We rent camera aircraft to film crews and survey firms, whose operators change weekly and treat the equipment roughly.
We need a six-rotor drone with a stabilised camera gimbal.

1. Quantity: 100 a year. Price aim: 15,000 dollars each, without camera and batteries.
2. Wheelbase 1550 mm, the class that our landing pads and training cover.
3. It carries 10 kg, counting gimbal and camera when they are aboard. Our other payloads bolt on from below by four M4 screws on a 160 x 120 mm pattern.
4. Take-off mass at most 25 kg, the limit of our operating category.
5. It flies at 44.4 V on two of our packs: 22.2 V, 27 Ah, 210 x 66 x 104 mm, 3.3 kg each.
6. With the camera it hovers on 1700 W, for 30 minutes; with 10 kg, for 15 minutes. Air up to 40 °C.
7. Camera: 118 wide, 110 high, 38 deep, plus a lens 56 long, 78 across at its root and 66 at its front; 0.6 kg; 1/4-20 tripod thread; 12 V; Ethernet. It must look straight down, 40° up and 150° to either side, hold the horizon through 35° of roll, and turn at 100° per second. However it points, it stays 30 mm off flat ground.
8. Customers rig it without tools and cannot assemble it wrongly. Taken down, it stands within 1150 x 950 x 700 mm.
9. A landing equal to a 100 mm drop at full mass bends nothing.
10. Whatever hits the ground first can be exchanged in our workshop with hand tools.
11. Rain and dust: IP54.

The maker is a general drone builder with machining, sheet metal, plastics, printing, electronics and finishing in house or nearby, and the usual suppliers of composites, motors, castings, optics and batteries.

---

**What the numbers ask of each rotor**

Packs (6.6 kg), payload (10 kg) and an airframe budget of 7.0 kg make 23.6 kg, or 39 N per rotor. With the camera in place of the payload the budget is 16.2 kg, or 26.5 N per rotor. The worst-loaded front rotor is put at 47 N with 10 kg aboard.

For hard landings I assume that the 100 mm drop is stopped in about 11 mm. That is 100/11 + 1, or 10 g, on everything the aircraft carries.

**The largest propeller that the circle allows**

Six motors on a 1550 mm circle stand 775 mm apart. A 28 inch propeller (711 mm) leaves 64 mm between tips. At 26.5 N it needs 138 W of ideal power, 830 W for six. With about half lost in blades, motors and controllers, that makes 1700 W. The packs hold 1199 Wh; using 80% gives 34 minutes. A 24 inch propeller needs 17% more power, which means 1980 W and 29 minutes, so it fails both limits.

The motor drives the propeller directly. At its rated 1.7 N m it gives 49 N, against the 47 N needed; its peak of 2.4 N m gives 69 N. At 115 rpm per volt those torques take 20.5 and 29 A, and the controller limits at 30 A.

A closed bell keeps rain off, but it also traps heat. Twelve vanes under its top therefore draw air up through the motor base and drive it down between the coils. I estimate 1.4 W/K and up to 90 W of loss, a rise of 64 K. In 40 °C air the winding reaches 104 °C, below the 130 °C sensor that makes the controller cut back.

**Arms that come off, and fit only one place**

Arms that fold down lose at once: a side arm reaches 616 mm from its joint to the end of its pod, and its axis is only 440 mm above the floor. So each arm plugs in. The nose of a turned spigot, 33 mm across and 44 mm long, slides into a socket, and a hand-tightened collar pulls its shoulder home. A blind-mate connector closes power and signal in the same movement.

Rotor direction and arm length differ by station, so a swapped arm could crash the aircraft. Each spigot carries two of four possible pins, and its socket has the other two holes blanked. No two pairs span the same angle. A pin that misses its hole holds the collar's thread 1.5 mm short of engaging.

The tubes are bought carbon, 38 x 36 mm. They bend most where a side stub leaves its root block, 677 mm from the rotor: 69 N x 677 mm over 1048 mm³ is 45 MPa.

**A metal frame inside a formed skin**

A laminated carbon hull would be lighter, but it takes hours of hand work per aircraft, and the price aim rules it out. The loads go instead into two laser-cut aluminium plates, 2.5 mm thick and 63 mm apart between mid-planes, with six milled root blocks between them. A peak arm moment of 47 N m becomes 750 N of push and pull in the plates, which they carry flat.

The hull then keeps weather out, carries lamps, antennas and boards, and steadies the stubs and the landing gear's hardpoints. It is two pressure-formed PC-ABS shells, 1.2 mm thick, parted at the arms' level so that each draws off its tool. Forming gives no bosses, so these are sintered in PA12 and bonded in; at 100 a year they need no tooling. The pods number 600 a year, which pays for moulds. They are glass-filled nylon halves with 1° of draft, bonded and riveted round the tube.

The packs stand side by side on the deck, over the centre. The payload hangs from the same deck on four posts, whose ends lie below the landing gear's clamps.

**Landing gear that bends but does not stay bent**

Two tube arches on two long skids spread a landing over four legs. The arches are 20 x 2 mm tube in 7075-T6. I estimate 360 to 450 MPa in the specified drop if nothing else gives. 6061 yields at 276 MPa and would stay bent; 7075 yields at about 500. The 270 mm bend radius suits cold rolling, which keeps the temper. Printed tees grip the skids by slit collars and hold the legs by thumb screws.

**Holding the camera still**

The gimbal hangs ahead of the payload posts, on four silicone dampers with a safety pin through each. Pan and roll share one design of drive: a 60 mm torque motor of 0.5 N m on two 6804 bearings. A geared servo would be smaller, but its backlash would show in the picture.

For pan, about 2.1 kg at a 100 mm radius is 0.021 kg m². Reaching 100° per second in 0.2 s takes 0.18 N m. Roll turns about 1.4 kg at 80 mm and needs 0.08 N m. Tilt turns 0.9 kg at 60 mm and needs 0.03 N m of its motor's 0.1. That motor can hold the cage only 11 mm out of balance, so the camera slides 10 mm on its shoe. The 50 N bearing preload exceeds the 21 N that hangs on the pan drive.

Pan stops at 168° each way, so no slip ring is needed. Loose fine wires run through the hollow shafts, and small connectors pass every bore.

**Power and wiring**

At 3000 W with full payload the packs give 68 A. Heavy leads run from 180 A plugs to a distribution board under the tray, with a 40 A fuse for each arm. The speed controllers sit in the pods, each against a finned aluminium cover in the propeller's wash. Signals cross by optocouplers, so no motor current returns through the flight controller. The main leads and the arms' leads pass the deck in grommets.

**Building and mending it**

The frame is built first, then the stub tubes, the lower shell with its boards, the hardpoints and the upper shell. Landing gear and gimbal go on with the hull on its back. The arms are built aside and plug in next; antennas, batteries, canopy and propellers come last.

In service, propellers stay on their arms. Collars, canopy screws, straps and battery plugs are worked by hand. Arms come off by hand; arches, and each skid with its two tees, come off with hand tools.

**Check against the brief**

- Price: not costed; that has to be done against the 15,000 dollars before release. The formed hull, laser-cut plates, bought tubes and untooled small parts serve it.
- Wheelbase 1550 mm: met.
- 10 kg payload: not met yet. At the budgeted mass a steady hover takes 47 N of the 49 N of rated thrust, too thin a margin on an estimate. The itemised estimate below adds 1.3 x 9.81/6 = 2 N per rotor, which leaves nothing. Climbing and wind draw on the motors' peak, and how long they stand that is to be tested. A hot motor is cut back and the aircraft sinks, so larger motors must cover both within their rating; their size is to be worked out. The M4 pattern is met.
- Take-off mass: 23.6 kg by budget, but an itemised estimate with cables reaches 24.9 kg. To be weighed. Those motors come on top, so the airframe must shed what they add and, for the hover power below, 1.8 kg more. That is over a fifth of the 8.3 kg left without packs and payload; where is to be worked out, and it may raise the price.
- Packs and 44.4 V: met, 2 x 22.2 V in series, and 133 x 210 mm of packs in a bay of 148 x 211 mm.
- Hover power and time: 1700 W and 34 minutes with the camera, 19 minutes at about 3000 W with 10 kg, all at the budgeted masses. The itemised estimate is 1.3 kg heavier; with the camera that makes about 1900 W and barely 30 minutes, before the larger motors are added. These sums are for 15 °C; air at 40 °C is 8% thinner and costs 4% more power, which makes about 1980 W and 29 minutes. Power and time with the camera are therefore both missed until the airframe has shed what the motors add and 1.8 kg more: the 1.3 kg and, for the hot air, 3% of 16.2 kg. With 10 kg the same corrections make about 3370 W and 17 minutes, above the 15 asked. To be tested, as are the temperatures of motors, speed controllers and packs.
- Camera: size (118 x 110 mm in a cage that leaves 120 x 111), thread, 12 V and Ethernet are met. Travel is met, with 90° down, 45° up, 168° to either side and 40° of roll. Speed is rated at 130° per second; to be tested.
- Ground clearance: met, about 40 mm for the 30 asked, at the worst attitude with the dampers on their stops.
- Rigging without tools: met for arms, canopy and packs, but not for the M4 screws of the other payloads. The screws of the camera and of the gimbal's dampers also take a hexagon key. All of these must give way to ones turned by hand. Only one way: met for the arms and the battery plugs, but a collar left slack goes unseen; its socket needs a mark that only a tight collar covers. A reversed pack can start a fire, and a plain rectangular plug would enter either way round, so two corners of each plug and socket are bevelled by 5 mm beside the plus pole. Reversed, the plug stops at the socket's mouth on 25 mm² of nylon; a shove of 200 N presses there with 8 MPa, and damp nylon bears about 40.
- Size taken down: met, 1010 x 816 x 583 mm within 1150 x 950 x 700.
- 100 mm drop: to be tested; the arches have little in hand. A payload on its mount hangs 92 mm behind the gear's middle and loads the rear legs more. Their stress is to be worked out for that first; above 500 MPa the arches need a thicker wall.
- Exchange of parts: met for arms, rotors, landing gear and the gimbal, which comes off by four screws and a plug, though a single tee also costs a foam sleeve and an end plug, which are bonded to the skid. The hull is bonded to its frame, so a cracked one goes back to the factory.
- IP54: to be tested, with dust as well as water. Hull, arm joints and pods are sealed; motors and gimbal drives are open to splashes and rely on coated windings and boards.

The packs are in series, so losing one loses the aircraft. That could kill someone below, and a parachute would open too late at the low heights of much filming and break the 25 kg limit. So nobody, film crew included, may be under the aircraft or its path; the manual must say so, as does a yellow label, 60 x 34 mm, on the canopy's flat top. The hazard stays open until the buyer has said whether every customer can keep to that. If not, the aircraft needs two 44.4 V packs in parallel, either of which can land it.

Two more questions for the buyer are unanswered. The fixed legs enter the picture when the camera looks sideways; if that spoils the work, they must retract. With the gimbal fitted, a deep payload must keep clear of the gimbal's sweep, which reaches some 30 mm behind the front posts; whether any has to fly that way is to be asked.

The model that follows still lacks the larger motors, the lighter airframe, the screws turned by hand and the sockets' marks. I hold back its release for all four, and until the price is worked out and the buyer has answered on the hazard below the aircraft. The motors and the marks protect people, and without the lighter airframe the larger motors break the 25 kg limit and the hover takes more than 1700 W.

design.py (build123d, millimetres) builds the pieces and their assembly, and ends with product, the parts list, where each made piece names the folder of its shop programs. Its other words: bodies: what moves as one, the first standing still; joins: how the copies of a body hold; joints: a tree, each at 0 in the pose drawn; cables: drawn only; order: each copy with the way it comes from, and how far; show: about six seconds of the product at work; carries: the load of its use; yearly: how many are made in a year; spec: the ratings, loads, sizes and flows of such a product; drives: what moves each axis; tools: tool points with their payload; balances: it walks, flies, swims or balances. Part 1 of 5:

FILE: design.py
"""Hexacopter of 1550 mm wheelbase with plug-in arms and a three-axis camera gimbal."""

import math
from functools import cache

from build123d import *


# ---------------------------------------------------------------- general
UP, DOWN, FORE, AFT, RIGHT, LEFT = (0, 0, 1), (0, 0, -1), (0, -1, 0), (0, 1, 0), (1, 0, 0), (-1, 0, 0)
SIDES = (-1, 1)
ON_FLOOR = (Align.CENTER, Align.CENTER, Align.MIN)
PITCH = {2: 0.4, 2.5: 0.45, 3: 0.5, 4: 0.7}  # metric coarse
CLEAR = {2: 2.4, 2.5: 2.9, 3: 3.4, 4: 4.5}  # clearance holes
LEAD = 0.5  # lead-in chamfer
RING_LEAD, RING_LEAD_L = 0.4, 1.1  # lead-in of 20 degrees for an O-ring (ISO 3601-2): depth and length
GLUE, TIGHT, SNUG = 0.1, 0.02, 0.01  # bond line; interference of pins, and of bearings
DRAFT, LAP = 1, 2.5  # degrees on mouldings; how far the lugs of one enter the other
INSERT_D, PILOT_D = 4, 1.8  # holes for M3 heat-set inserts and for 2.2 tapping screws
WASHER = (7, 3.2, 0.5)  # for M3: outside, bore, thickness
CLINCH = {3: (4.2, 6.3, 1.5), 4: (5.4, 7.9, 2)}  # clinch nuts: hole, body, height
BOARD_T, PIN_HOLE = 1.6, {"XT60": 2.7, "terminal": 1.5}
DOWEL_D, DOWEL_L = 2, 8
RIVET_D, RIVET_HOLE, RIVET_HEAD, RIVET_BULB = 3.2, 3.3, (6.7, 1.3), 4.6  # blind rivet, ISO 15983

# ---------------------------------------------------------------- rotor circle
ROTOR_R, ARM_Z = 775, 440
ARM_ANGLES = (0, 60, 120, 180, 240, 300)
ARM_KINDS = ("Side", "Rear", "Rear", "Side", "Front", "Front")
JOINT_R = {"Side": 204, "Rear": 282, "Front": 329}  # centre to the joint face under the collar
ROOT_R = {"Side": 80, "Rear": 130, "Front": 130}  # centre to the root block
BLADE_ANGLES = (93, -34, 34, 82, -44, 44)  # neighbours turn opposite ways, so that their torques cancel
TUBE_D, TUBE_BORE = 38, 36

# ---------------------------------------------------------------- hull and canopy
# z, nose y, tail y, half width, fullness ahead of and behind the waist
HULL = [(368, -170, 140, 64, 1.6, 3.3), (374, -208, 178, 84, 1.6, 3.3), (385, -230, 203, 98, 1.6, 3.4), (402, -242, 222, 106, 1.85, 3.5),
        (440, -250, 235, 110, 2.0, 3.3), (475, -245, 222, 107, 1.95, 3.5), (497, -235, 190, 102, 1.9, 3.6), (512, -222, 150, 97, 1.9, 3.8),
        (522, -205, 136, 85, 1.95, 3.8), (531, -176, 116, 67, 2.1, 3.4), (538, -135, 82, 44, 2.2, 2.9), (541, -100, 48, 21, 2.2, 2.6)]
WAIST, HULL_WALL, CANOPY_WALL = -55, 1.2, 1.5
STYLE_DEPTH = 0.6  # styling lines
CHEEK_AT, CHEEK_SIZE, CHEEK_TURN, CHEEK_SLANT = (40, -232, 462), (48, 8, 26), 33, 17  # the nick in each cheek runs out upward
BELLY_Z, RIM_Z = HULL[0][0], 512
FLOOR_Z = BELLY_Z + HULL_WALL
STUB_D, STUB_BLEND, STUB_RUN_OUT = 44, 20, 16  # the stubs are formed so much longer, then trimmed
STUB_RING_L, STUB_TAB = 5, (10, 4)  # centres the shells on a stub tube; diameter and length of its tab, which a notch in the lower shell clocks
SEAM_LAP, SEAM_STRIP_T = 5, 1  # strips inside the shells' joint
SEAM_STRIPS = {"Nose": (40, -230), "Front": (110, -80), "Rear": (110, 80), "Tail": (0, 235)}  # a point beside each
HATCH = [(60, -160, 6), (69, -140, 6), (69, -118, 3), (80, -108, 6), (85, -60, 60), (85, 10, 200), (82, 60, 6), (71.5, 68, 3), (71.5, 106, 20), (52, 130, 30), (0, 139, 100)]  # right half
CANOPY_FLANGE, CANOPY_SKIRT = 11, (2.2, 1)  # presses the gasket; width and depth of the lip that hides it
GASKET_T, GASKET_SEAT, GASKET_INSETS = 2, 1.4, (2.8, 10)  # the foam is squeezed 30%
GASKET_Z = RIM_Z - GASKET_SEAT
UNDER_TOP = GASKET_Z - HULL_WALL - GLUE
KNOBS = [(s * x, y) for x, y in ((74, -130), (76, 80)) for s in SIDES]
KNOB_SEAT_Z, KNOB_D, KNOB_H, KNOB_L, KNOB_FOOT_D = 523, 11, 13, 20, 6.5
KNOB_BOSS, KNOB_BOSS_H = (9, 20, 2), 8  # its pad under the shell, and its height
PANEL = [(0, -120), (49, -116), (62, -74), (68, 0), (63, 80), (44, 116), (0, 124)]  # right half of the raised panel's foot
PANEL_RISE, PANEL_Z, PANEL_DRAW_IN = 3, (522, 548), 16
LABEL_W, LABEL_L, LABEL_T, LABEL_Y = 34, 60, 0.2, -47  # lies on the panel's flat top, ahead of the breather
SEAM, SEAM_W = ((45, -108), (40, -174)), 1.2  # styling line from the panel to the lens
FLAP_LINE = ((20, -141), (31, -132), (43, -133))  # arc on the right, from the styling line
OVAL_HALF, OVAL_Y, OVAL_FRONT, OVAL_BACK, OVAL_T = 63, -167, -215, -163, 1.2
OVAL_OPENING, OVAL_OPENING_Y = (80, 34), -186  # lets the light through to the lens
STRIP_W, STRIP_L, STRIP_Z, STRIP_FLANGE = 7.5, 90, 455, 2.5
VENT_D, VENT_HOLE, VENT_Y, VENT_Z = 34, 24, 7, 542.5
LAMP_L, LAMP_W, LAMP_HOLE_Y, LAMP_BOSS_D, LAMP_PADS = 70, 28, 10, 5, [(-29, 8), (-27, 8)]
LAMP_PLACES = [Plane((0, -226, STRIP_Z), UP, FORE).location, Pos(0, -178, GASKET_Z)]
LAMP_WAY_D, LAMP_SEAT_H, LAMP_SCREW_L = 10, 7, 9.5  # for the upper board's plug; the strip that takes its screws; their length

# ---------------------------------------------------------------- antennas
MAST_Y, MAST_X, MAST_D, MAST_BORE, MAST_Z = 203, 8, 12, 10, (472, 566)
MAST_FOOT_W, MAST_FOOT_L, MAST_FOOT_Z, MAST_FOOT_BACK, MAST_SCREW_Z = 36, 26, 497, 17, 489
MAST_RING, MAST_RING_Z, MAST_GROOVE = (MAST_D, 1.5), 480, (14.3, 2)  # O-ring squeezed 23%; its groove's diameter and width
MAST_L = MAST_Z[1] - MAST_Z[0]
MAST_POST = [(MAST_BORE / 2, 0), (MAST_D / 2 - RING_LEAD, 0), (MAST_D / 2, RING_LEAD_L), (MAST_D / 2, MAST_L - RING_LEAD_L), (MAST_D / 2 - RING_LEAD, MAST_L), (MAST_BORE / 2, MAST_L)]
CAP = [(560, -34, 42, 18, 3, 2.7), (564, -42, 52, 25, 3.2, 2.8), (571, -44, 56, 27, 3.2, 2.8), (578, -40, 53, 24, 3.1, 2.7), (582, -29, 43, 16, 2.6, 2.4), (583, -16, 30, 8, 2.2, 2.1)]
CAP_Y, CAP_PART_Z, CAP_WALL = 214, 570, 1.6
SCALLOP_AT, SCALLOP_R = (0, -50.5, 589), 17  # in the front of the lid
RECEIVER_Z = 568
WHIP_R = {"Side": 168, "Rear": 220}
WHIP_Z, WHIP_D, WHIP_L, WHIP_BOSS_D, JACK_D, SMA_D = 411, 10, 88, 12, 7, 6.35  # SMA, 1/4-36
WHIP_PAD_D, WHIP_SPIGOT_D, FEEDER_WAY = 16, 6, 3  # the boss spreads on the stub, and enters it

# ---------------------------------------------------------------- inner frame
DECK_Z, DECK_T, TOP_Z, TOP_T, TRAY_T, PAD_T = 400, 2.5, 463, 2.5, 2.5, 3
BLOCK_RING_R, BLOCK_POST, BLOCK_T, BLOCK_PITCH, BLOCK_STOP = 21, 8, 18, 36, 1.5  # the stub tube ends on the stop
BLOCK_STEP = 3  # the posts stand back from each end of the ring
FRAME = [(96, 108), (93, 118), (54, 142)]  # corner round the root blocks
BAY_X, BAY_Y, WINDOW_X, WINDOW_Y = 74, 109.5, 60, 96
PACK_W, PACK_L, PACK_H, PACK_X = 66, 210, 104, 33.5  # the hatch leaves each pack 5 to swell
LOOP_L, LOOP_W, LOOP_RISE, TRAY_W = 70, 20, 8, 141  # each pack's lifting loop
TRAY_Z = DECK_Z + DECK_T
PACK_Z = TRAY_Z + TRAY_T + PAD_T
PAD_W, TRAY_WINDOW, TRAY_CORNER, SUNK_HEAD_D = 56, (54, 18), (18, 11), 6.72  # the pads leave the tray's screws free, whose heads lie flush, ISO 10642
END_STOP, END_PAD_T = (124, 30, 2), 2  # width, height and thickness of the plates at the packs' ends: 0.2 MPa on the cells at 10 g
END_EAR, END_SCREW = (16, 11), (50, 6.5)  # each ear on the top frame; its screw, from the middle and from the bay's edge
LEAD_WAY, FRONT_WINDOW, TAIL_WINDOW = (68, 48), (64, 212), (46, 30)  # in the deck: behind for the radio's leads; ahead and under the radio to lighten it
GROMMET_HOLE, GROMMET_WALL, GROMMET_LIP = (22, 12), 2, 2
LEAD_DROP = 3  # the arms' leads go down so far ahead of their root blocks
TRAY_SCREWS = [(s * 65, y) for y in (-78, -26, 26, 78) for s in SIDES]
STRAP_Y, STRAP_W, STRAP_T = 52, 20, 1.2
PLUG_X, PLUG_Y, PLUG_W, PLUG_D, PLUG_H, PLUG_PINS, PLUG_SCREWS, PLUG_BELOW, PLUG_BEVEL = 26, -135, 20, 38, 18, 18, 29, 16, 5  # its two poles lie along y, its signal pins between them; bevelled corners key it
USB_Y, USB_BODY, USB_SCREWS = -117, (12, 6, 10), 19  # service socket, USB-C
PDB_L, PDB_W, PDB_Y, PDB_Z = 88, 116, 62, 376
PDB_HOLES = [(s * x, y) for x, y in ((14, -52), (34, 16.2)) for s in SIDES]
PDB_RESTS, PDB_REST_D = [(s * 25, 54) for s in SIDES], 2.5  # posts under the row of small plugs
PDB_IN, TERMINAL_H, TERMINAL_ROWS, TERMINAL_PITCH = [(-36, -50), (36, -50)], 8, 5, 2.54  # plus, minus; press-fit terminals M6
XT60_PITCH, XT60_AXIS = 7.2, 4
PDB_OUT = [[(s * 28, y + t * s * XT60_PITCH / 2) for t in SIDES] for s, y in ((1, -14), (1, 4), (-1, 4), (-1, -14), (-1, -32), (1, -32))]  # minus, plus
PDB_RAILS = {name: (16.5 * (n - 2), 54) for n, name in enumerate(("lamps", "controller A", "radio", "controller B", "payload"))}
PDB_DRIVES = (0, -50)
CARRIER_Z, CARRIER_RAIL = FLOOR_Z + GLUE, (4, 2.5)  # width and height
MAIN_D, MAIN_Z, SIGNAL_Z = 8, 386, 394  # the main leads, 6 AWG; leads run at these heights under the deck
CLIP_Y, CLIP_W, CLIP_T, CLIP_SCREW, CLIP_L, CLIP_GAP = -54, 10, 1.2, 12, 17, 0.2  # P-clip on each main lead; its screw and its end, from the lead
CLIP_Z = MAIN_Z - MAIN_D / 2 - CLIP_T
FC_Y, FC_L, FC_W, FC_H, FC_PAD = -22, 62, 44, 15, 2
FENCE_PLAY, FENCE_T, FENCE_H = 0.3, 1.5, 5  # the rib that sets the flight controller's heading
RADIO_Y, RADIO_L, RADIO_W, RADIO_H, RADIO_FLANGE = 150, 60, 40, 15, (10, 1.5)
RADIO_SCREWS = [(s * 26, RADIO_Y - (RADIO_W + RADIO_FLANGE[0]) / 2) for s in SIDES]  # under the slot in the top frame
PAYLOAD_Y, PAYLOAD_D = -80, 12
MOUNT_Y, MOUNT_PITCH, MOUNT_D, MOUNT_L, MOUNT_TAP = 30, (160, 120), 8, 65, 14  # payload mount: four M4 on posts that end below the landing gear

# ---------------------------------------------------------------- arm joint: z along the arm, 0 at the joint face
THREAD_D, THREAD_PITCH, THREAD_L = 45, 1.5, 11
NOSE_D, NOSE_L, CONTACT_D, RECEPTACLE_Z, PLUG_BACK_Z, PLUG_SEAT_Z = 33, 44, 24, -47, -36, -37.5
SHANK_R = TUBE_BORE / 2 - GLUE
SOCKET_FLANGE, SOCKET_L, SHOULDER_T, SHOULDER_D, SHANK_L, SHANK_BORE_R = 27, 55, 6, 42.5, 40, 16.8
SOCKET_SEAT_Z, SOCKET_RELIEF = -49.5, ((21, -15, -18.5), (22.5, -18.5, -24.5))  # the web under the receptacle; radius and ends of each step of the hollow between the two lands
RELIEF_LEADS = [((NOSE_D / 2, z + 2 * s * LEAD), (NOSE_D / 2 + LEAD, z)) for s, z in ((-1, SOCKET_RELIEF[1][2]), (1, SOCKET_RELIEF[0][1]))]  # they ease the O-ring over its edges
KEY_R, KEY_D, KEY_L, KEY_SEAT, BLANK_L = 19, 2.5, 16, 4.5, 12  # keys that miss their holes keep the collar's thread 1.5 from biting
KEY_ANGLES = (0, 50, 130, 240)  # no two pairs span the same angle
KEY_CODES = ((0, 50), (0, 130), (0, 240), (50, 130), (50, 240), (130, 240))  # each arm has its own two keys, and its socket's other two holes are blanked
KEYWAY_W, KEYWAY_R, VENT_R, VENT_BORE = 3, 13.5, 15.2, 1.5  # clocks plug and receptacle; lets the air out behind the seal
CLOCK_R, CLOCK_SEAT = 20.7, 5  # a dowel in the socket's flange enters a notch in the stub's ring
SPIGOT_RIVET_Z = 34
CONTACTS = [(0, -5, 4), (0, 5, 4), (7, -3, 1.5), (7, 0, 1.5), (7, 3, 1.5)]  # x, y, diameter
RING, RING_Z, RING_GROOVE, COLLAR_RELIEF = (30, 1.5), -39.5, (15.3, 2), (22.8, 1)  # O-ring squeezed 20%, its groove's radius and width; thread relief
LOCK_RING, LOCK_GROOVE, COLLAR_MOUTH_R = (42, 2), (21.2, 2.7), 22.9  # O-ring in the thread's relief; the collar squeezes it 15% and so cannot shake loose
LOCK_END = -THREAD_L - LOCK_GROOVE[1]
COLLAR_D, COLLAR_Z, FLUTES, FLUTE_D, FLUTE_DEPTH = 56, (-16, 10), 24, 6, 1.1
SOCKET = [(17.1, 0), (21.4, 0), (THREAD_D / 2, -1.1), (THREAD_D / 2, -THREAD_L), (LOCK_GROOVE[0], -THREAD_L), (LOCK_GROOVE[0], LOCK_END),
          (THREAD_D / 2, LOCK_END), (THREAD_D / 2, -17), (23.5, -17), (24, -17.5), (24, LEAD - SOCKET_FLANGE), (23.5, -SOCKET_FLANGE), (SHANK_R, -SOCKET_FLANGE), (SHANK_R, 1 - SOCKET_L), (SHANK_R - LEAD, -SOCKET_L),
          (NOSE_D / 2, -SOCKET_L), (NOSE_D / 2, SOCKET_SEAT_Z), (CONTACT_D / 2, SOCKET_SEAT_Z), (CONTACT_D / 2, RECEPTACLE_Z), (NOSE_D / 2, RECEPTACLE_Z),
          *RELIEF_LEADS[0], *[(r, z) for r, *ends in SOCKET_RELIEF for z in ends][::-1], *RELIEF_LEADS[1][::-1], (NOSE_D / 2, -1.5)]
NOSE_R = NOSE_D / 2 - 0.03
SPIGOT = [(CONTACT_D / 2, -NOSE_L), (NOSE_R - 0.6, -NOSE_L), (NOSE_R, 1.5 - NOSE_L), *[(r, RING_Z + s * RING_GROOVE[1] / 2) for r, s in ((NOSE_R, -1), (RING_GROOVE[0], -1), (RING_GROOVE[0], 1), (NOSE_R, 1))],
          (NOSE_R, 0), (SHOULDER_D / 2, 0), (SHOULDER_D / 2, SHOULDER_T), (SHANK_R, SHOULDER_T), (SHANK_R, SHOULDER_T + SHANK_L - 1), (SHANK_R - LEAD, SHOULDER_T + SHANK_L),
          (SHANK_BORE_R, SHOULDER_T + SHANK_L), (SHANK_BORE_R, SHOULDER_T - 1), (15, SHOULDER_T - 4), (15, PLUG_SEAT_Z), (CONTACT_D / 2, PLUG_SEAT_Z - 3)]
COLLAR = [(23.6, COLLAR_Z[0]), (27.2, COLLAR_Z[0]), (COLLAR_D / 2, COLLAR_Z[0] + 0.8), (COLLAR_D / 2, 7.2), (27.2, 8), (24, 8), (24, 9.5), (23.5, COLLAR_Z[1]),
          (TUBE_D / 2 + 0.3, COLLAR_Z[1]), (TUBE_D / 2 + 0.3, SHOULDER_T), (COLLAR_RELIEF[0], SHOULDER_T), COLLAR_RELIEF, (THREAD_D / 2, COLLAR_RELIEF[1]),
          (THREAD_D / 2, 1 - THREAD_L), (COLLAR_MOUTH_R, 0.6 - THREAD_L), (COLLAR_MOUTH_R, COLLAR_Z[0] + 1.5)]

# ---------------------------------------------------------------- pod and motor: origin where the motor's axis crosses the arm's
POD_R, POD_H, POD_WALL, POD_FLANK = 45, 21, 2.5, 1.8  # the flanks are thinner than roof, floor and neck
POD_STOP, POD_RIB, POD_RIVETS = -50, 1.3, (-60, -79)
POD_LUGS, POD_LUG_D = (42.7, (-75, 0, 75)), 2.6  # in the bottom half, they locate the top: radius and angles; diameter at the tip
# x, half width, upper and lower corner radius
POD = [(0, POD_R, 3, 9), (-10, 43.9, 3, 9), (-20, 40.8, 4, 9.5), (-32, 35, 7, 11), (-46, 28, 12, 14), (-60, 23, 17.5, 18), (-74, 21.2, 20.4, 20.4), (-88, 21, 20.6, 20.6)]
POD_MOUTH, PLATE_SPIGOT, PLATE_Z, PLATE_T = 68, 60, 15.5, 2.5
MOTOR_BOLTS, LEAD_R, LEAD_HOLE, PHASE_D, PHASE_CIRCLE, GROMMET_L = 30, 25, 8, 3, 3.7, 8
PTC_SIZE, PTC_R, PTC_LEAD_D, PTC_LEAD_R = (2, 2, 1.5), 28.4, 1, 27.9  # winding sensor, under the stator beside a coil
ESC_D, ESC_BOLTS, THERMAL_T, THERMAL_D, STANDOFF_L, BOARD_WASHER = 62, 52, 1, 59, 35, (7, 3.2, 0.8)
ESC_Z = PLATE_Z - STANDOFF_L - BOARD_T
COVER_FLOOR = ESC_Z - BOARD_WASHER[2]  # the board is clamped on three washers, which limit the thermal pad's squeeze to 20%
ESC_TURN, ESC_POWER, ESC_SIGNAL, ESC_SENSOR = 30, [(-14.5, -5.5), (-9, -10)], (-1, -10), (0.3, 3.9)  # on the board
ESC_PHASES = [(x, 11) for x in (-12, 0, 12)]
COVER_Z, COVER_FLANGE_R, POD_LENS_D, LENS_HOLE, DRAIN_D, DRAIN_R = -23.3, 36, 20, 14, 0.8, 30.5
COVER_FLANGE_Z = -POD_H - 0.7  # the flange clears the pod, so that the cover seats on the washers alone
FINS, FIN_T, FIN_H, FIN_R = 18, 1.5, 2, (15, 30)  # in the propeller's wash
COVER_RING, COVER_RING_Z, COVER_GROOVE, COVER_SPIGOT_R = (65, 1.5), -19.3, (32.85, 2), POD_MOUTH / 2 - 0.2  # O-ring squeezed 23%
POD_COVER = [(LENS_HOLE / 2, COVER_Z - FIN_H), (FIN_R[1], COVER_Z - FIN_H), (FIN_R[1], COVER_Z), (COVER_FLANGE_R - LEAD, COVER_Z), (COVER_FLANGE_R, COVER_Z + LEAD), (COVER_FLANGE_R, COVER_FLANGE_Z),
             (COVER_SPIGOT_R, COVER_FLANGE_Z), *[(r, COVER_RING_Z + s * COVER_GROOVE[1] / 2) for r, s in ((COVER_SPIGOT_R, -1), (COVER_GROOVE[0], -1), (COVER_GROOVE[0], 1), (COVER_SPIGOT_R, 1))],
             (COVER_SPIGOT_R, -17.9), (COVER_SPIGOT_R - 0.4, -17.5), (ESC_D / 2 + 0.4, -17.5), (ESC_D / 2 + 0.4, COVER_FLOOR), (LENS_HOLE / 2, COVER_FLOOR)]
MOTOR_D, MOTOR_TOP, PROP_SEAT, PROP_HUB_T, PROP_HUB_D, PROP_BOLTS, PROP_CAP_T = 88, 42, 48, 10, 28, 20, 3
STATOR_D, STATOR_BORE, STATOR_Z, STATOR_T, SLOTS, POLES, MAGNET_D, AIR_GAP = 81, 38, 28, 8, 36, 42, 85.8, 0.3  # 8108: stator 81 x 8
MOTOR_BEARING, MOTOR_BEARING_Z = (10, 19, 5), (23, 35)  # 6800
BELL_Z, SHAFT_HEAD_Z, MOTOR_SEAT, MAGNET_SEAT = 40.5, 46.4, (MOTOR_BEARING[1] - SNUG) / 2, (MAGNET_D + GLUE) / 2
CLIP_GROOVE = (4.8, 21.9, 23)  # DIN 471, 10 x 1
MOTOR_SPACER_Z = MOTOR_BEARING_Z[0] + MOTOR_BEARING[2]  # it stands between the inner rings, so that pressing the shaft in does not load the balls
MOTOR_SPACER_L, MOTOR_SPACER_R, MOTOR_SPACER_BORE_R, MOTOR_SPACER_LEAD = MOTOR_BEARING_Z[1] - MOTOR_SPACER_Z, 6, 5.05, 0.3
SPACER_RIM_R, SPACER_RIM_Z = 8.3, (3, 4)  # centres the spacer in the base until the shaft is in
MOTOR_SPACER = [(MOTOR_SPACER_BORE_R, 0), (MOTOR_SPACER_R, 0), (MOTOR_SPACER_R, SPACER_RIM_Z[0]), *[(SPACER_RIM_R, z) for z in SPACER_RIM_Z], (MOTOR_SPACER_R, SPACER_RIM_Z[1]),
                (MOTOR_SPACER_R, MOTOR_SPACER_L), (MOTOR_SPACER_BORE_R + MOTOR_SPACER_LEAD, MOTOR_SPACER_L), (MOTOR_SPACER_BORE_R, MOTOR_SPACER_L - MOTOR_SPACER_LEAD)]
# Cooling: vanes under the bell's top draw air in between the fins under the base and up its four ducts, and drive it down between the coils and out under the skirt.
# About 1.1 litres a second at 2800 rpm; with the bell's skin and the fins 1.4 W/K, so that a front motor's 60 to 90 W warm it by 45 to 65 K.
BAFFLE_R, BAFFLE_Z, PLENUM_Z, PLENUM_R, PLENUM_ARC = 41, (23, 24), 26.5, (19.4, 27), 314  # the baffle parts cold air from warm; the plenum ends beside the leads' hole
DUCT_R, DUCT_MOUTH_R, DUCT_ARC, DUCT_ANGLES, BASE_FINS = (12, 17.7), (14, 21.5), 35, (45, 135, 225, 315), 12
CHANNEL_ANGLES = [k * 360 / BASE_FINS - 180 for k in range(1, BASE_FINS)]  # between the fins; the one at the leads is left out
VANES, VANE_R, VANE_Z, COIL_GAP = 12, (15, 28.5), (37, 40.9), (31, 1)  # the gaps' inner radius and width
MOTOR_PLATE = [(9, POD_H), (PLATE_SPIGOT / 2 - LEAD, POD_H), (PLATE_SPIGOT / 2, POD_H - LEAD), (PLATE_SPIGOT / 2, POD_H - POD_WALL), (32, POD_H - POD_WALL), (32, 17.2), (30, 17.2),
               (30, PLATE_Z), (22.8, PLATE_Z), (22.8, POD_H - PLATE_T), (9, POD_H - PLATE_T)]
PLATE_POCKET = ((21, 28.6), 82)  # between each two standoffs: radii and arc
MOTOR_BASE = [(10, POD_H), (BAFFLE_R, POD_H), (BAFFLE_R, BAFFLE_Z[1]), (PLENUM_R[1] + 1.2, BAFFLE_Z[1]), (PLENUM_R[1] + 1.2, STATOR_Z), (18.97, STATOR_Z), (18.97, 35.5), (18.5, 36), (11.6, 36),
              (11.6, 39.5), (9.8, 39.5), (MOTOR_SEAT, 39.2), (MOTOR_SEAT, MOTOR_BEARING_Z[1]), (8.5, MOTOR_BEARING_Z[1]), (8.5, 28), (MOTOR_SEAT, 28), (MOTOR_SEAT, POD_H + LEAD)]
BELL_HOLLOW_R = (11.8, 42.4)
BELL = [(5, BELL_Z), (VANE_R[0] - LEAD, BELL_Z), (VANE_R[0] - LEAD, VANE_Z[0]), (MAGNET_SEAT, VANE_Z[0]), (MAGNET_SEAT, 25.9), (MAGNET_SEAT + 0.3, 25.5), (MOTOR_D / 2, 25.5), (MOTOR_D / 2, MOTOR_TOP - LEAD),
        (MOTOR_D / 2 - LEAD, MOTOR_TOP - 0.2), (15, MOTOR_TOP + 0.5), (PROP_HUB_D / 2, MOTOR_TOP + 1.5), (PROP_HUB_D / 2, PROP_SEAT), (6.6, PROP_SEAT), (6.6, SHAFT_HEAD_Z), (5.3, SHAFT_HEAD_Z), (5, SHAFT_HEAD_Z - 0.3)]
SHAFT_BORE, SHAFT_BORE_Z = 7, 50  # blind, so that no rain runs down it
MOTOR_SHAFT = [(SHAFT_BORE / 2, 20.4), (4.6, 20.4), (5, 20.8), (5, CLIP_GROOVE[1]), CLIP_GROOVE[:2], CLIP_GROOVE[::2], (5, CLIP_GROOVE[2]), (5, BELL_Z), (5.015, BELL_Z + LEAD),
               (5.015, SHAFT_HEAD_Z), (6.5, SHAFT_HEAD_Z), (6.5, 47.9), (4.97, 47.9), (4.97, 55.4), (4.4, 56), (0, 56), (0, SHAFT_BORE_Z + 0.3 * SHAFT_BORE), (SHAFT_BORE / 2, SHAFT_BORE_Z)]
PROP_CAP = [(2, 0), (PROP_HUB_D / 2, 0), (PROP_HUB_D / 2, PROP_CAP_T - 0.8), (PROP_HUB_D / 2 - 0.8, PROP_CAP_T), (2.8, PROP_CAP_T), (2, PROP_CAP_T - 0.8)]
# 28 x 8.4 inch: radius, leading edge, trailing edge, blade angle, thickness
BLADE = [(6, 11, -11, 0, 8.5), (22, 12, -13, 8, 7.5), (42, 18, -20, 16, 6.5), (64, 27, -30, 19, 6), (90, 33, -35, 18, 5.5), (125, 32, -34, 14.5, 5), (170, 29, -31, 11.5, 4.4),
         (220, 26, -27, 9, 3.7), (270, 22, -23, 7, 3), (315, 18, -19, 6, 2.4), (342, 14, -16, 5.5, 1.9), (355, 3, -16, 5.5, 1.1)]
ROOT_RISE, ROOT_RUN, CONING = 7, 60, 0.6  # the blades curve up from the hub, then rise by so many degrees

# ---------------------------------------------------------------- landing gear
GEAR_Y, ARCH_Y, ARCH_Z, ARCH_D, ARCH_WALL, ARCH_R = -62, 112, 351, 20, 2, 270
ARCH_LEAN, ARCH_SPLAY = 13, 16  # fore and aft, and outward
SKID_X, SKID_Z, SKID_D, SKID_BORE, SKID_L = 392, 16, 20, 18, 996
SLEEVE_D, SLEEVE_L, END_PLUG_T, END_PLUG_ROUND = 32, 174, 7, 6
END_PLUG = [(7, -14), (SKID_BORE / 2 - 0.8, -14), (SKID_BORE / 2 - GLUE, -12), (SKID_BORE / 2 - GLUE, 0), (SLEEVE_D / 2 - LEAD, 0), (SLEEVE_D / 2 - LEAD, END_PLUG_T), (0, END_PLUG_T), (0, 4.2), (7, 0)]
LEG_END, TEE_TOP, TEE_L, TEE_D, TEE_NECK_D, TEE_SCREW, TEE_BAND = 14, 46, 64, 28, 25, 34, 4  # along the leg, from the skid's axis
TEE_CLAMP_L, TEE_SLIT, TEE_EAR, TEE_EAR_X = 13, 1.4, (3.5, 5), 17  # a slit collar grips the skid; slackened, it lets the tee slide and come off its leg
TEE_EAR_AT = (-TEE_EAR_X, (TEE_L - TEE_CLAMP_L) / 2 - 1)
LEG_L = (ARCH_Z - SKID_Z) / math.cos(math.radians(ARCH_LEAN))
ARCH_BEND = math.radians(90 - ARCH_SPLAY)
LEG_STRAIGHT = (LEG_L - ARCH_R * (1 - math.cos(ARCH_BEND))) / math.sin(ARCH_BEND)
ARCH_FLAT = SKID_X - ARCH_R * math.sin(ARCH_BEND) - LEG_STRAIGHT * math.cos(ARCH_BEND)
LEG = Rot(-ARCH_LEAN, 0, 0) * Rot(0, -ARCH_SPLAY, 0)  # the front right leg, from its tee
TEE_Y = ARCH_Y + LEG_L * math.sin(math.radians(ARCH_LEAN))
CLAMP_X, CLAMP_PITCH, CLAMP_L, CLAMP_W, CLAMP_H, CLAMP_GAP = 80, 28, 40, 16, 12, 0.3
ARCH_PIN_D, ARCH_PIN_L = 3, 28  # lies fore and aft, on the tube's neutral axis, in a rebate at each clamp's inner end, and sets the arch's lean and centre
ARCH_PIN_X = CLAMP_X - CLAMP_W / 2 + ARCH_PIN_D / 2 - GLUE
BELLY_PLATE_Z, BELLY_PLATE_T = 363, 2
POINT_Z, POINT_D, POINT_TAP, PILLAR_Y = BELLY_PLATE_Z + BELLY_PLATE_T, 12, 18, -92
POINT_L = {"Front": 42, "Rear": DECK_Z - POINT_Z, "Payload": DECK_Z - POINT_Z}  # all but the front ones reach the deck
POINT_PILOT_D, POINT_PILOT_L, CLAMP_SINK = 8, 4, 2.3  # the front and rear ones have pilots, which locate plates and clamps
POINT_BORE, POINT_BORE_Z = 8, {"Front": 21, "Rear": 6, "Payload": 6}  # each is hollow above this height
SADDLE_W, SADDLE_Z, SADDLE_L, SADDLE_FLANGE = 16.5, (386, 430, 434), 44, 3  # carries two front hardpoints to a stub tube: foot, shoulder and top
POINT_KEYS, POINT_KEY = {"Front": (28, 35), "Rear": (), "Payload": ()}, (0.6, 2)  # grooves that key the adhesive: heights; depth and width

# ---------------------------------------------------------------- gimbal: origin where its roll and tilt axes cross
GIMBAL_Y, GIMBAL_Z = -142, 157  # the pan axis, and the roll axis
PAN_Y = 40  # the camera hangs so far ahead of the pan axis, and balances the roll drive behind it
DAMPERS = [(s * 84, t * 68) for t in SIDES for s in SIDES]
DAMPER_D, DAMPER_H, LOWER_PLATE_T = 24, 27, 4
DAMPER_NECK, DAMPER_LIP, DAMPER_BORE = 12, (16, 2), 9
SAFETY_D, SAFETY_L, SAFETY_WASHER = 6, 40, (15, 3.2, 1.2)  # a pin through each damper catches the gimbal after 3 mm
LOWER_PLATE_Z = BELLY_PLATE_Z - DAMPER_H - LOWER_PLATE_T
# pan and roll drive: z = 0 at the housing's output face, the shaft leaves toward -z
DRIVE_D, DRIVE_H, HOUSING_H, DRIVE_PILOT, DRIVE_BORE = 72, 31, 29, 22, 8
DRIVE_BEARING, DRIVE_BEARING_Z = (20, 32, 7), (-12, -2.4)  # 6804
DRIVE_SEAT, HUB_SEAT, DRIVE_HEAD_D = (DRIVE_BEARING[1] - SNUG) / 2, DRIVE_BEARING[0] + 0.05, 6.5
SPACER_D, SPACER_Z = 23.4, (DRIVE_BEARING_Z[0] + DRIVE_BEARING[2], DRIVE_BEARING_Z[1])  # between the inner rings, so that the hub's screws do not load the balls
BEARING_SPACER = [(r, z) for r, ends in ((DRIVE_BEARING[0] / 2 + 0.05, SPACER_Z), (SPACER_D / 2, SPACER_Z[::-1])) for z in ends]
WAVE_WASHER, WAVE_H = (31.6, 26.4, 0.4), 1.6  # its 50 N preload the pair back to back: it pushes the outer bearing's ring, which slides in its seat
SLIDING_SEAT, DRIVE_SHOULDER_Z = (DRIVE_BEARING[1] + SNUG) / 2, (SPACER_Z[0] + WAVE_H, SPACER_Z[1])
SKIRT_R, SKIRT_H, DRIVE_NOSE_R, HUB_DRAINS = 35, 3, 20, (4, 30, (20, 160, 200, 340))  # the skirt drips past the hub's rim; diameter, radius and angles of the pan hub's drains
DRIVER_SEAL, SEAL_WAY = (18, 3), 5  # closes the pan drive's top; silicone adhesive beds it, and seals the wires in its middle
DRIVE_MOTOR = dict(od=60, stack=10, length=19, gap_d=43, gap=0.6, bore=33, rim=1.8, slots=18, poles=20)
DRIVE_STACK_Z, DRIVER_Z, DRIVER_D, DRIVER_BOLTS, SHAFT_BOLTS, STOP_R, STOP_D = 8, 27, 38, 32, 14, 31.5, 3
DRIVE_SCREWS = [(s * 33 * math.sin(math.radians(24)), t * 33 * math.cos(math.radians(24))) for s in SIDES for t in SIDES]
HUB_SCREWS = [(s * 12, t * 22) for s in SIDES for t in SIDES]
HUB_GAP, HUB_FLOOR, HUB_WALL, HUB_L = 1, {"Pan": 5, "Roll": 3.5}, 2.5, {"Pan": 23, "Roll": 15.5}
PAN_RANGE, ROLL_RANGE, TILT_RANGE = 168, 40, (-45, 90)
HOUSING = [(16.3, -12), (DRIVE_NOSE_R - LEAD, -12), (DRIVE_NOSE_R, -11.5), (DRIVE_NOSE_R, -SKIRT_H), (DRIVE_D / 2, -SKIRT_H), (DRIVE_D / 2, HOUSING_H), (30.5, HOUSING_H), (30.03, HOUSING_H - LEAD),
           (30.03, DRIVE_STACK_Z), (29, DRIVE_STACK_Z), (29, 2.5), (16.3, 2.5), (DRIVE_SEAT, 2.2), (DRIVE_SEAT, DRIVE_SHOULDER_Z[1]), (14.5, DRIVE_SHOULDER_Z[1]), (14.5, DRIVE_SHOULDER_Z[0]),
           (SLIDING_SEAT, DRIVE_SHOULDER_Z[0]), (SLIDING_SEAT, -11.7)]
DRIVE_SHAFT = [(DRIVE_BORE / 2, -13.3), (9.6, -13.3), (10, -12.9), (10, 4.6), (11.7, 4.6), (11.7, 5), (18, 5), (18, 6), (16.48, 6), (16.48, 19.5), (16, 20), (8, 20), (8, 23),
               (6.03, 23), (6.03, 20.5), (DRIVE_BORE / 2, 20.5)]
DRIVER_RING = [(DRIVER_SEAL[0] / 2, DRIVER_Z), (29.5, DRIVER_Z), (29.98, DRIVER_Z + LEAD), (29.98, HOUSING_H), (DRIVE_D / 2, HOUSING_H), (DRIVE_D / 2, DRIVE_H), (10.97, DRIVE_H), (10.97, DRIVE_H + 1.6),
               (10.6, DRIVE_H + 2), (DRIVER_SEAL[0] / 2, DRIVE_H + 2)]
PAN_Z = LOWER_PLATE_Z - DRIVE_H - GIMBAL_Z
BEAM_Y, BEAM_T, YOKE_X, YOKE_H, REBATE, LID_T = 85, 14, 87, 36, 1, 1.5
BEAM_BACK, YOKE_END_X, YOKE_WAY_Y, YOKE_WAY_D = BEAM_Y + BEAM_T, YOKE_X + 6, BEAM_Y + 5, 8
ROLL_Y = BEAM_BACK + HUB_L["Roll"] + HUB_GAP
PAN_TOP, PAN_BACK, PAN_W, PAN_DEEP, PAN_FLANGE = PAN_Z - HUB_GAP - HUB_L["Pan"], ROLL_Y + DRIVE_H, 42, 18.5, 5
PAN_NOSE_T, PAN_ROOF, PAN_SEAT, PAN_WAY = 4, 5, 4, (10, 16, 10)  # the leads' way from the pilot's seat into the pocket: behind the axis, diameter, depth
# y, z and corner radius, seen from the side; the wedge clears the cage at any roll and tilt
PAN_ARM = [(PAN_Y - 29, PAN_TOP, 0), (PAN_Y - 29, PAN_TOP - PAN_NOSE_T, 1), (PAN_Y - 14, PAN_TOP - PAN_NOSE_T, 6), (PAN_Y + 14, PAN_TOP - PAN_DEEP, 10), (80, PAN_TOP - PAN_DEEP, 20),
           (115, 62, 14), (115, 43, 4), (PAN_BACK, 43, 6), (PAN_BACK, -36, 0), (PAN_BACK + PAN_DEEP, -36, 4), (PAN_BACK + PAN_DEEP, 48, 24), (88, PAN_TOP, 26)]
PAN_POCKET = [(PAN_Y + 9.5, PAN_TOP - PAN_ROOF, 5.4), (PAN_Y + 9.5, PAN_TOP - 16.5, 5.4), (81, PAN_TOP - 16.5, 22), (131, 47, 6), (PAN_BACK + 5, 45, 8), (PAN_BACK + 5, -16, 5.4),
              (PAN_BACK + 16.5, -16, 5.4), (PAN_BACK + 16.5, 47, 22), (90.4, PAN_TOP - PAN_ROOF, 20)]
PAN_LID_SCREWS = [(PAN_Y + 2, PAN_TOP - 6), (119.5, 48), (PAN_BACK + 9, -21.5)]
PAN_SCREWS = [(x, PAN_Y + y, PAN_TOP - (PAN_ROOF if y > 0 else PAN_NOSE_T)) for x, y in HUB_SCREWS]  # under their heads
YOKE_OUT, BARREL_D = {"Right": 102, "Left": 109}, {"Right": 50, "Left": 43}
YOKE_BEVEL_Y, YOKE_FLOOR, YOKE_WALL, YOKE_SCREWS, BEAM_LID_SCREWS = 75, 3.5, 2, [(BEAM_Y + 7, z) for z in (-11, 11)], [(s * 75, t * 11) for s in SIDES for t in SIDES]
YOKE_LID_SCREWS = {"Right": [(-22.6, 0), (36, -14), (36, 14)], "Left": [(-18.5, 0), (36, -14), (36, 14)]}
YOKE_DOWELS, YOKE_DOWEL_SEAT = [(BEAM_Y + 3.5, s * 14.5) for s in SIDES], 5.5  # keep the two ends of the tilt axis in line
YOKE_SLOT, REBATE_ROOM = (2.6, DOWEL_D + 0.03), 0.2  # an arm takes its second dowel in a slot, and the wall of its rebate clears the beam
CONNECTOR_D, CONNECTOR_L, CONNECTOR_R, CONNECTOR_AT = 3.8, 10, 6, (95, 79)  # passes every bore of the gimbal; its places on a driver and in a yoke arm
TILT_X, TILT_CAP_X, TILT_CAP_D, TILT_BEARING = 71, 111, 44, (17, 26, 5)  # 6803
TILT_MOTOR = dict(od=40, stack=8, length=15.2, gap_d=25.5, gap=0.4, bore=17, rim=1.5, slots=12, poles=14)
TILT_SEAT, TILT_STATOR_SEAT, PIVOT_SEAT = TILT_BEARING[1] - SNUG, TILT_MOTOR["od"] + 0.05, TILT_BEARING[0] + 0.05
TILT_STACK_Z, TILT_DRIVER_Z, PIVOT_BOLTS, PIVOT_BORE = 16.6, 32.6, 11, 5  # from the barrel's inner face
TILT_SHAFT = [(0, -1.3), (8.1, -1.3), (8.5, -0.9), (8.5, 10), (9.8, 10), (9.8, 14.6), (8.48, 14.6), (8.48, 27.5), (8, 28), (6.03, 28), (6.03, 25.5), (0, 25.5)]
IDLE_SHAFT = [(PIVOT_BORE / 2, -1.3), (8.1, -1.3), (8.5, -0.9), (8.5, 5), (9.8, 5), (9.8, 8), (3.3, 8), (PIVOT_BORE / 2, 7.2)]
CAGE_X, POST_X, POST_D, BAR_Z, BAR_T, BAR_W, BAR_POCKET, POST_SEAT, BAR_BOSS_D = -8, 69, 10, 67, 10, 14, 8, 1, 16
PIVOT_W, PIVOT_L, PIVOT_H, PIVOT_HEAD_D, PIVOT_HEAD_H = 18, 22, 28, 5, 2.8
PIVOT_TURN, PIVOT_SLOT, PIVOT_SLOT_TURN, PIVOT_SLEEVE_L = 30, (3.4, 8), -45, 18  # the screws' angle; width, depth and angle of the slot for the camera's lead
TILT_STOP_R, TILT_STOP_SEAT, TILT_STOP_L = 30, 6, 16  # the posts meet this pin 10 degrees past each end of the range
TILT_STOP = Vector(-YOKE_X, TILT_STOP_R, 0).rotate(Axis.X, sum(TILT_RANGE) / 2)
POST_L = BAR_Z + POST_SEAT - PIVOT_H / 2
CAGE_POST = [(CLEAR[4] / 2, 0), (POST_D / 2 - LEAD, 0), (POST_D / 2, LEAD), (POST_D / 2, POST_L - LEAD), (POST_D / 2 - LEAD, POST_L), (CLEAR[4] / 2, POST_L)]
CAMERA_W, CAMERA_Y, CAMERA_H, HUMP_H, LENS_AT, LENS_L, LENS_D = 118, (-10, 28), 104, 6, (4, 3), 56, 66
SHOE_W, SHOE_Y, TRIPOD_Y, TRIPOD_D, TRIPOD_HOLE, TOP_CLAMP_W, TOP_SCREW_X = 42, (-36, 30), 16, 6.35, 6.6, 28, 9  # 1/4-20 tripod thread
SHOE_SLIDE = 10  # the camera slides on the shoe to balance another lens or a filter
TOP_CLAMP_GAP, HOLD_SCREW_L = 1, 20  # the middle screw closes the gap over the camera
CAMERA_PORT, CAMERA_PLUG, PORT_SIZE, SENSOR_SIZE = (-42, 33), (16, 8, 10), (12, 5, 6), (24, 8, 3)  # x and z on the camera's back; plug, socket and motion sensor


# ================================================================ sketches and bodies that several pieces use
def half_section(profile):
    """A turned piece's half section, from (radius, z) points."""
    with BuildSketch(Plane.XZ) as face:
        Polygon(*profile, align=None)
    return face.sketch


def rounded_outline(corners, plane=Plane.XY):
    """A polygon from (x, y, corner radius) points."""
    with BuildSketch(plane) as face:
        Polygon(*[c[:2] for c in corners], align=None)
        for x, y, radius in corners:
            if radius:
                fillet(face.vertices().sort_by_distance((x, y, 0))[0], radius)
    return face.sketch


def both_halves(right):
    """An outline that is symmetric about x = 0, from its right half."""
    return right + [(-p[0], *p[1:]) for p in reversed(right) if p[0]]


def on_circle(radius, angles):
    return [(radius * math.cos(math.radians(a)), radius * math.sin(math.radians(a))) for a in angles]


def bolt_circle(diameter, count, start=0):
    return on_circle(diameter / 2, [start + k * 360 / count for k in range(count)])


def tapped(size, depth):
    """Blind tapped holes at the current locations."""
    Cylinder(size / 2, depth, align=(Align.CENTER, Align.CENTER, Align.MAX), mode=Mode.SUBTRACT)
    Cylinder((size - PITCH[size]) / 2, depth + 2 * PITCH[size], align=(Align.CENTER, Align.CENTER, Align.MAX), mode=Mode.SUBTRACT)


def drilled(diameter, depth):
    """Plain holes of a given depth at the current locations."""
    Cylinder(diameter / 2, depth, align=(Align.CENTER, Align.CENTER, Align.MAX), mode=Mode.SUBTRACT)


def pointed(diameter, depth):
    """Blind holes that end in the drill's point, at the current locations."""
    drilled(diameter, depth)
    with Locations((0, 0, -depth)):
        Cone(0, diameter / 2, 0.3 * diameter, align=(Align.CENTER, Align.CENTER, Align.MAX), mode=Mode.SUBTRACT)


def seat(diameter, depth, lead=0.3):
    """A bored seat with a lead-in at the current locations."""
    drilled(diameter, depth)
    Cone(diameter / 2, diameter / 2 + lead, lead, align=(Align.CENTER, Align.CENTER, Align.MAX), mode=Mode.SUBTRACT)


def slope(angle):
    return math.tan(math.radians(angle))


def waisted(thickness, size):
    """A square wall across x that is drafted toward z = 0."""
    root = thickness / 2 + size / 2 * slope(DRAFT)
    with BuildPart(mode=Mode.PRIVATE) as wall:
        extrude(rounded_outline(both_halves([(root, -size / 2, 0), (thickness / 2, 0, 0), (root, size / 2, 0)]), Plane.XZ), amount=size / 2, both=True)
    return wall.part


def level(body, z):
    """A body's section at a height."""
    return (body & Face.make_rect(1200, 1200, Plane.XY.offset(z))).faces()[0]


def facing(point, way):
    """The place at a point whose z looks along way."""
    return Plane(point, z_dir=way).location

def even(rows, count):
    """Rows at even steps, on curves that pass through the given ones and never overshoot them."""
    steps = [math.hypot(b[0] - a[0], b[3] - a[3]) for a, b in zip(rows, rows[1:])]
    rates = [[(v - u) / h for u, v in zip(a, b)] for a, b, h in zip(rows, rows[1:], steps)]
    slopes = [rates[0], *([2 * p * q / (p + q) if p * q > 0 else 0 for p, q in zip(a, b)] for a, b in zip(rates, rates[1:])), rates[-1]]
    out = []
    for i in range(count):
        s, k = i * sum(steps) / (count - 1), 0
        while k < len(steps) - 1 and s > steps[k]:
            s, k = s - steps[k], k + 1
        t, h = s / steps[k], steps[k]
        out.append([(1 + 2 * t) * (1 - t) ** 2 * a + t * (1 - t) ** 2 * h * p + t * t * (3 - 2 * t) * b + t * t * (t - 1) * h * q
                    for a, b, p, q in zip(rows[k], rows[k + 1], slopes[k], slopes[k + 1])])
    return out


def waterline(row, waist, count=28):
    """Points round one row of a sculpted body, from the tail."""
    _, nose, tail, half, ahead, behind = row
    points = []
    for k in range(count):
        along, across = math.cos(math.tau * k / count), math.sin(math.tau * k / count)
        power, length = (behind, tail - waist) if along > 0 else (ahead, waist - nose)
        reach = (abs(along) ** power + abs(across) ** power) ** (-1 / power)
        points.append((-half * reach * across, waist + length * reach * along))
    return points


def closed_curve(points):
    return Wire([Edge.make_spline([Vector(*p) for p in points], periodic=True, parameters=list(range(len(points) + 1)))])


def sculpted(rows, waist, inset, count=24):
    """A smooth body through the rows, smaller all round by inset."""
    low, high, rows = rows[0][0], rows[-1][0], even(rows, count)
    first, last = ([2 * a - b for a, b in zip(*pair)] for pair in (rows[:2], rows[:-3:-1]))  # the loft runs a row past each end, and is trimmed
    rings = [[Vector(x, y, row[0]) for x, y in waterline(row, waist)] for row in (first, *rows, last)]

    def moved_in(n, k):
        """A point, inset along the skin's normal; its ring stays level."""
        ring, below, above = rings[n], rings[max(n - 1, 0)], rings[min(n + 1, count + 1)]
        normal = (ring[(k + 1) % len(ring)] - ring[k - 1]).cross(above[k] - below[k]).normalized()
        rise, outward = inset * (1 - 2 * (ring[k].Z - low) / (high - low)), Vector(normal.X, normal.Y)
        return ring[k] + Vector(0, 0, rise) - outward * (inset + rise * normal.Z) / outward.length**2

    body = Solid.make_loft([closed_curve([moved_in(n, k) for k in range(len(ring))]) for n, ring in enumerate(rings)])
    return (body & slab(low + inset, high - inset)).solids()[0]


@cache
def skin(inset=0):
    return sculpted(HULL, WAIST, inset)


@cache
def cap_skin(inset=0):
    return sculpted(CAP, 0, inset)


def rim(inset, z):
    """The outline of the canopy's edge, drawn in by inset."""
    edge = closed_curve(waterline(next(row for row in HULL if row[0] == RIM_Z), WAIST)).edges()[0]
    spots = [(edge.position_at(k / 48), edge.tangent_at(k / 48)) for k in range(48)]
    return Face(closed_curve([(p.X - inset * t.Y, p.Y + inset * t.X, z) for p, t in spots]))


def slab(low, high, axis=Axis.Z):
    """All that lies between two levels."""
    return Solid.extrude(Face.make_rect(1200, 1200, Plane(axis.direction * low, z_dir=axis.direction)), axis.direction * (high - low))


def along_arm(k, radius):
    """The plane across arm k at a radius: z outward, x up."""
    way = Vector(1, 0, 0).rotate(Axis.Z, ARM_ANGLES[k])
    return Plane(way * radius + Vector(0, 0, ARM_Z), UP, way)


def under_arm(k, radius, z):
    """The place on arm k's line at a radius and height: x outward, z up."""
    return Rot(0, 0, ARM_ANGLES[k]) * Pos(radius, 0, z)


ARMS = range(6)
STUB_END = [JOINT_R[kind] - SOCKET_FLANGE - 0.3 for kind in ARM_KINDS]
WHIP_ARMS = [k for k in ARMS if ARM_KINDS[k] in WHIP_R]
ARCH_YS = {"Front": GEAR_Y - ARCH_Y, "Rear": GEAR_Y + ARCH_Y}
CLAMPS = {end: [(s * CLAMP_X, y) for s in SIDES] for end, y in ARCH_YS.items()}
POINTS = {end: [(x, y + t * CLAMP_PITCH / 2) for x, y in spots for t in SIDES] for end, spots in CLAMPS.items()}
POINTS["Payload"] = [(s * CLAMP_X, PILLAR_Y) for s in SIDES]
DECK_POINTS = POINTS["Rear"] + POINTS["Payload"]
MOUNT_POSTS = [(s * MOUNT_PITCH[0] / 2, MOUNT_Y + t * MOUNT_PITCH[1] / 2) for t in SIDES for s in SIDES]
END_SCREWS = [(s * END_SCREW[0], t * (BAY_Y + END_SCREW[1])) for t in SIDES for s in SIDES]
GROMMETS = ([under_arm(k, ROOT_R[ARM_KINDS[k]] - LEAD_DROP, 0) * Rot(0, 0, 90) for k in ARMS] + [Pos(0, USB_Y - 2)]
            + [Pos(s * PLUG_X, PLUG_Y + PLUG_PINS / 2 + 3) * Rot(0, 0, 90) for s in SIDES])
CLIP_SCREWS = [(x + math.copysign(CLIP_SCREW, x), CLIP_Y) for x, _ in PDB_IN]
LAMP_WAY = LAMP_PLACES[1] * Pos((Vector(LAMP_PADS[0]) + Vector(LAMP_PADS[1])) / 2)
BLOCK_SCREWS = [tuple((under_arm(k, ROOT_R[ARM_KINDS[k]] + BLOCK_T / 2, 0) * Pos(0, s * BLOCK_PITCH / 2)).position)[:2] for k in ARMS for s in SIDES]
PLUG_HOLES = [(s * PLUG_X + t * PLUG_SCREWS / 2, PLUG_Y) for s in SIDES for t in SIDES] + [(s * USB_SCREWS / 2, USB_Y) for s in SIDES]
PORT_AT = Plane((CAMERA_PORT[0], CAMERA_Y[1], CAMERA_PORT[1]), RIGHT, AFT).location
MAST_SEALS = [Pos(s * MAST_X, MAST_Y, MAST_RING_Z) for s in SIDES]
PIVOT_SCREWS = bolt_circle(PIVOT_BOLTS, 2, PIVOT_TURN)
LAMP_SCREWS = [at * Pos(0, s * LAMP_HOLE_Y, BOARD_T) for at in LAMP_PLACES for s in SIDES]


# ================================================================ hull and canopy
def strip_window(grow):
    with BuildPart() as window:
        with BuildSketch(Plane.XZ.offset(220)):
            with Locations((0, STRIP_Z)):
                SlotOverall(STRIP_L + 2 * grow, STRIP_W + 2 * grow, rotation=90)
        extrude(amount=40)
    return window.part


def oval_window(grow):
    with BuildPart() as window:
        with BuildSketch(Plane.XY.offset(RIM_Z + 3 - grow / 4)) as outline:
            with BuildLine():
                ThreePointArc((-OVAL_HALF, OVAL_Y), (0, OVAL_FRONT), (OVAL_HALF, OVAL_Y))
                ThreePointArc((OVAL_HALF, OVAL_Y), (0, OVAL_BACK), (-OVAL_HALF, OVAL_Y))
            make_face()
            fillet(outline.vertices(), 5)
            if grow:
                offset(amount=grow)
        extrude(amount=30)
    return window.part


@cache
def hull_body(inset, side):
    """The skin with its six stubs blended in, for the upper (1) or lower (-1) shell, before the stubs are trimmed."""
    with BuildPart() as body:
        add(skin(inset))
        for k in ARMS:
            with Locations(along_arm(k, 60)):
                Cylinder(STUB_D / 2 - inset, STUB_END[k] + STUB_RUN_OUT - inset - 60, rotation=(0, 0, 90 + 90 * side), align=ON_FLOOR)
        fillet([e for e in body.edges().filter_by(GeomType.BSPLINE) if abs(e.center().Z - ARM_Z) < 30 and abs(e.center().X) > 30], STUB_BLEND + inset)
        if side > 0:
            add([cheek(s, inset) for s in SIDES], mode=Mode.SUBTRACT)
            add(slab(GASKET_Z - inset, GASKET_Z + 50), mode=Mode.SUBTRACT)
    return body.part


def stub_ends(back=0):
    """All of the stubs that lies beyond their ends, or beyond a plane so far back from them."""
    with BuildPart(mode=Mode.PRIVATE) as ends:
        with Locations(*[along_arm(k, STUB_END[k] - back) for k in ARMS]):
            Box(STUB_D + 2, STUB_D + 2, 2 * STUB_RUN_OUT, align=ON_FLOOR)
    return ends.part


def cheek(side, grow=0):
    """What the nick takes off one cheek."""
    x, y, z = CHEEK_AT
    with BuildPart(mode=Mode.PRIVATE) as cut:
        with Locations(Pos(side * x, y, z) * Rot(0, 0, side * CHEEK_TURN) * Rot(-2 * DRAFT, side * CHEEK_SLANT, 0) * Pos(0, grow, -grow)):
            Box(*CHEEK_SIZE, align=(Align.CENTER, Align.MAX, Align.MIN))
    return cut.part


def saddle_prism(x, y, grow, top):
    with BuildPart(mode=Mode.PRIVATE) as prism:
        with BuildSketch(Plane.XY.offset(SADDLE_Z[0] - grow)):
            with Locations((x, y)):
                SlotCenterToCenter(CLAMP_PITCH, SADDLE_W + 2 * grow, rotation=90)
        extrude(amount=top - SADDLE_Z[0] + grow)
    return prism.part


@cache
def make_lower_shell():
    with BuildPart() as shell:
        add(hull_body(0, -1) & slab(0, ARM_Z - GLUE))
        add(hull_body(HULL_WALL, -1), mode=Mode.SUBTRACT)
        add([stub_ends(), strip_window(0), *[saddle_prism(x, y, GLUE, SADDLE_Z[2]) for x, y in CLAMPS["Front"]]], mode=Mode.SUBTRACT)
        for diameter, spots in ((POINT_D, DECK_POINTS), (MOUNT_D, MOUNT_POSTS), (PAYLOAD_D, [(0, PAYLOAD_Y)])):  # elastic sealant closes the gap round what passes here
            with Locations(*[(x, y, DECK_Z) for x, y in spots]):
                drilled(diameter + 2 * GLUE, DECK_Z - BELLY_Z + 1)
        with Locations(*[under_arm(k, WHIP_R[ARM_KINDS[k]], ARM_Z) for k in WHIP_ARMS]):
            drilled(WHIP_SPIGOT_D + 2 * GLUE, STUB_D)
        with Locations(*[under_arm(k, STUB_END[k] + STUB_TAB[0] / 2 - STUB_TAB[1], ARM_Z) for k in ARMS]):  # notches for the rings' tabs
            drilled(STUB_TAB[0] + 2 * GLUE, STUB_D)
    return shell.part


def hatch():
    return rounded_outline(both_halves(HATCH), Plane.XY.offset(GASKET_Z))


@cache
def make_upper_shell():
    with BuildPart() as shell:
        add(hull_body(0, 1) & slab(ARM_Z + GLUE, RIM_Z))
        add(hull_body(HULL_WALL, 1), mode=Mode.SUBTRACT)
        add([stub_ends(), strip_window(0), mast_block(GLUE)], mode=Mode.SUBTRACT)
        extrude(hatch(), amount=2 * HULL_WALL, dir=DOWN, mode=Mode.SUBTRACT)
        for diameter, places in ((CLEAR[3], [(x, y, GASKET_Z) for x, y in KNOBS]), (CLEAR[2], [at.position for at in LAMP_SCREWS[2:]]), (LAMP_WAY_D, [LAMP_WAY])):
            with Locations(*places):
                drilled(diameter, BOARD_T + 2 * HULL_WALL)
    return shell.part


@cache
def hull_lining():
    """A layer just inside the lower shell."""
    return hull_body(HULL_WALL + GLUE, -1) - hull_body(HULL_WALL + GLUE + SEAM_STRIP_T, -1)


@cache
def seam_band():
    with BuildPart() as band:
        add(hull_lining() & slab(ARM_Z - SEAM_LAP, ARM_Z))
        add([stub_ends(STUB_RING_L + GLUE), strip_window(STRIP_FLANGE + 2 * GLUE)], mode=Mode.SUBTRACT)
    return band.part


def make_seam_strip(where):
    """Laps both shells from one stub's ring to the next; turned over, it fits the other side"""
    with BuildPart() as strip:
        add(seam_band().solids().sort_by(lambda run: run.distance_to((*SEAM_STRIPS[where], ARM_Z)))[0])
        mirror(about=Plane.XY.offset(ARM_Z))
    return strip.part


def make_nose_seam_strip():
    return make_seam_strip("Nose")


def make_front_seam_strip():
    return make_seam_strip("Front")


def make_rear_seam_strip():
    return make_seam_strip("Rear")


def make_tail_seam_strip():
    return make_seam_strip("Tail")
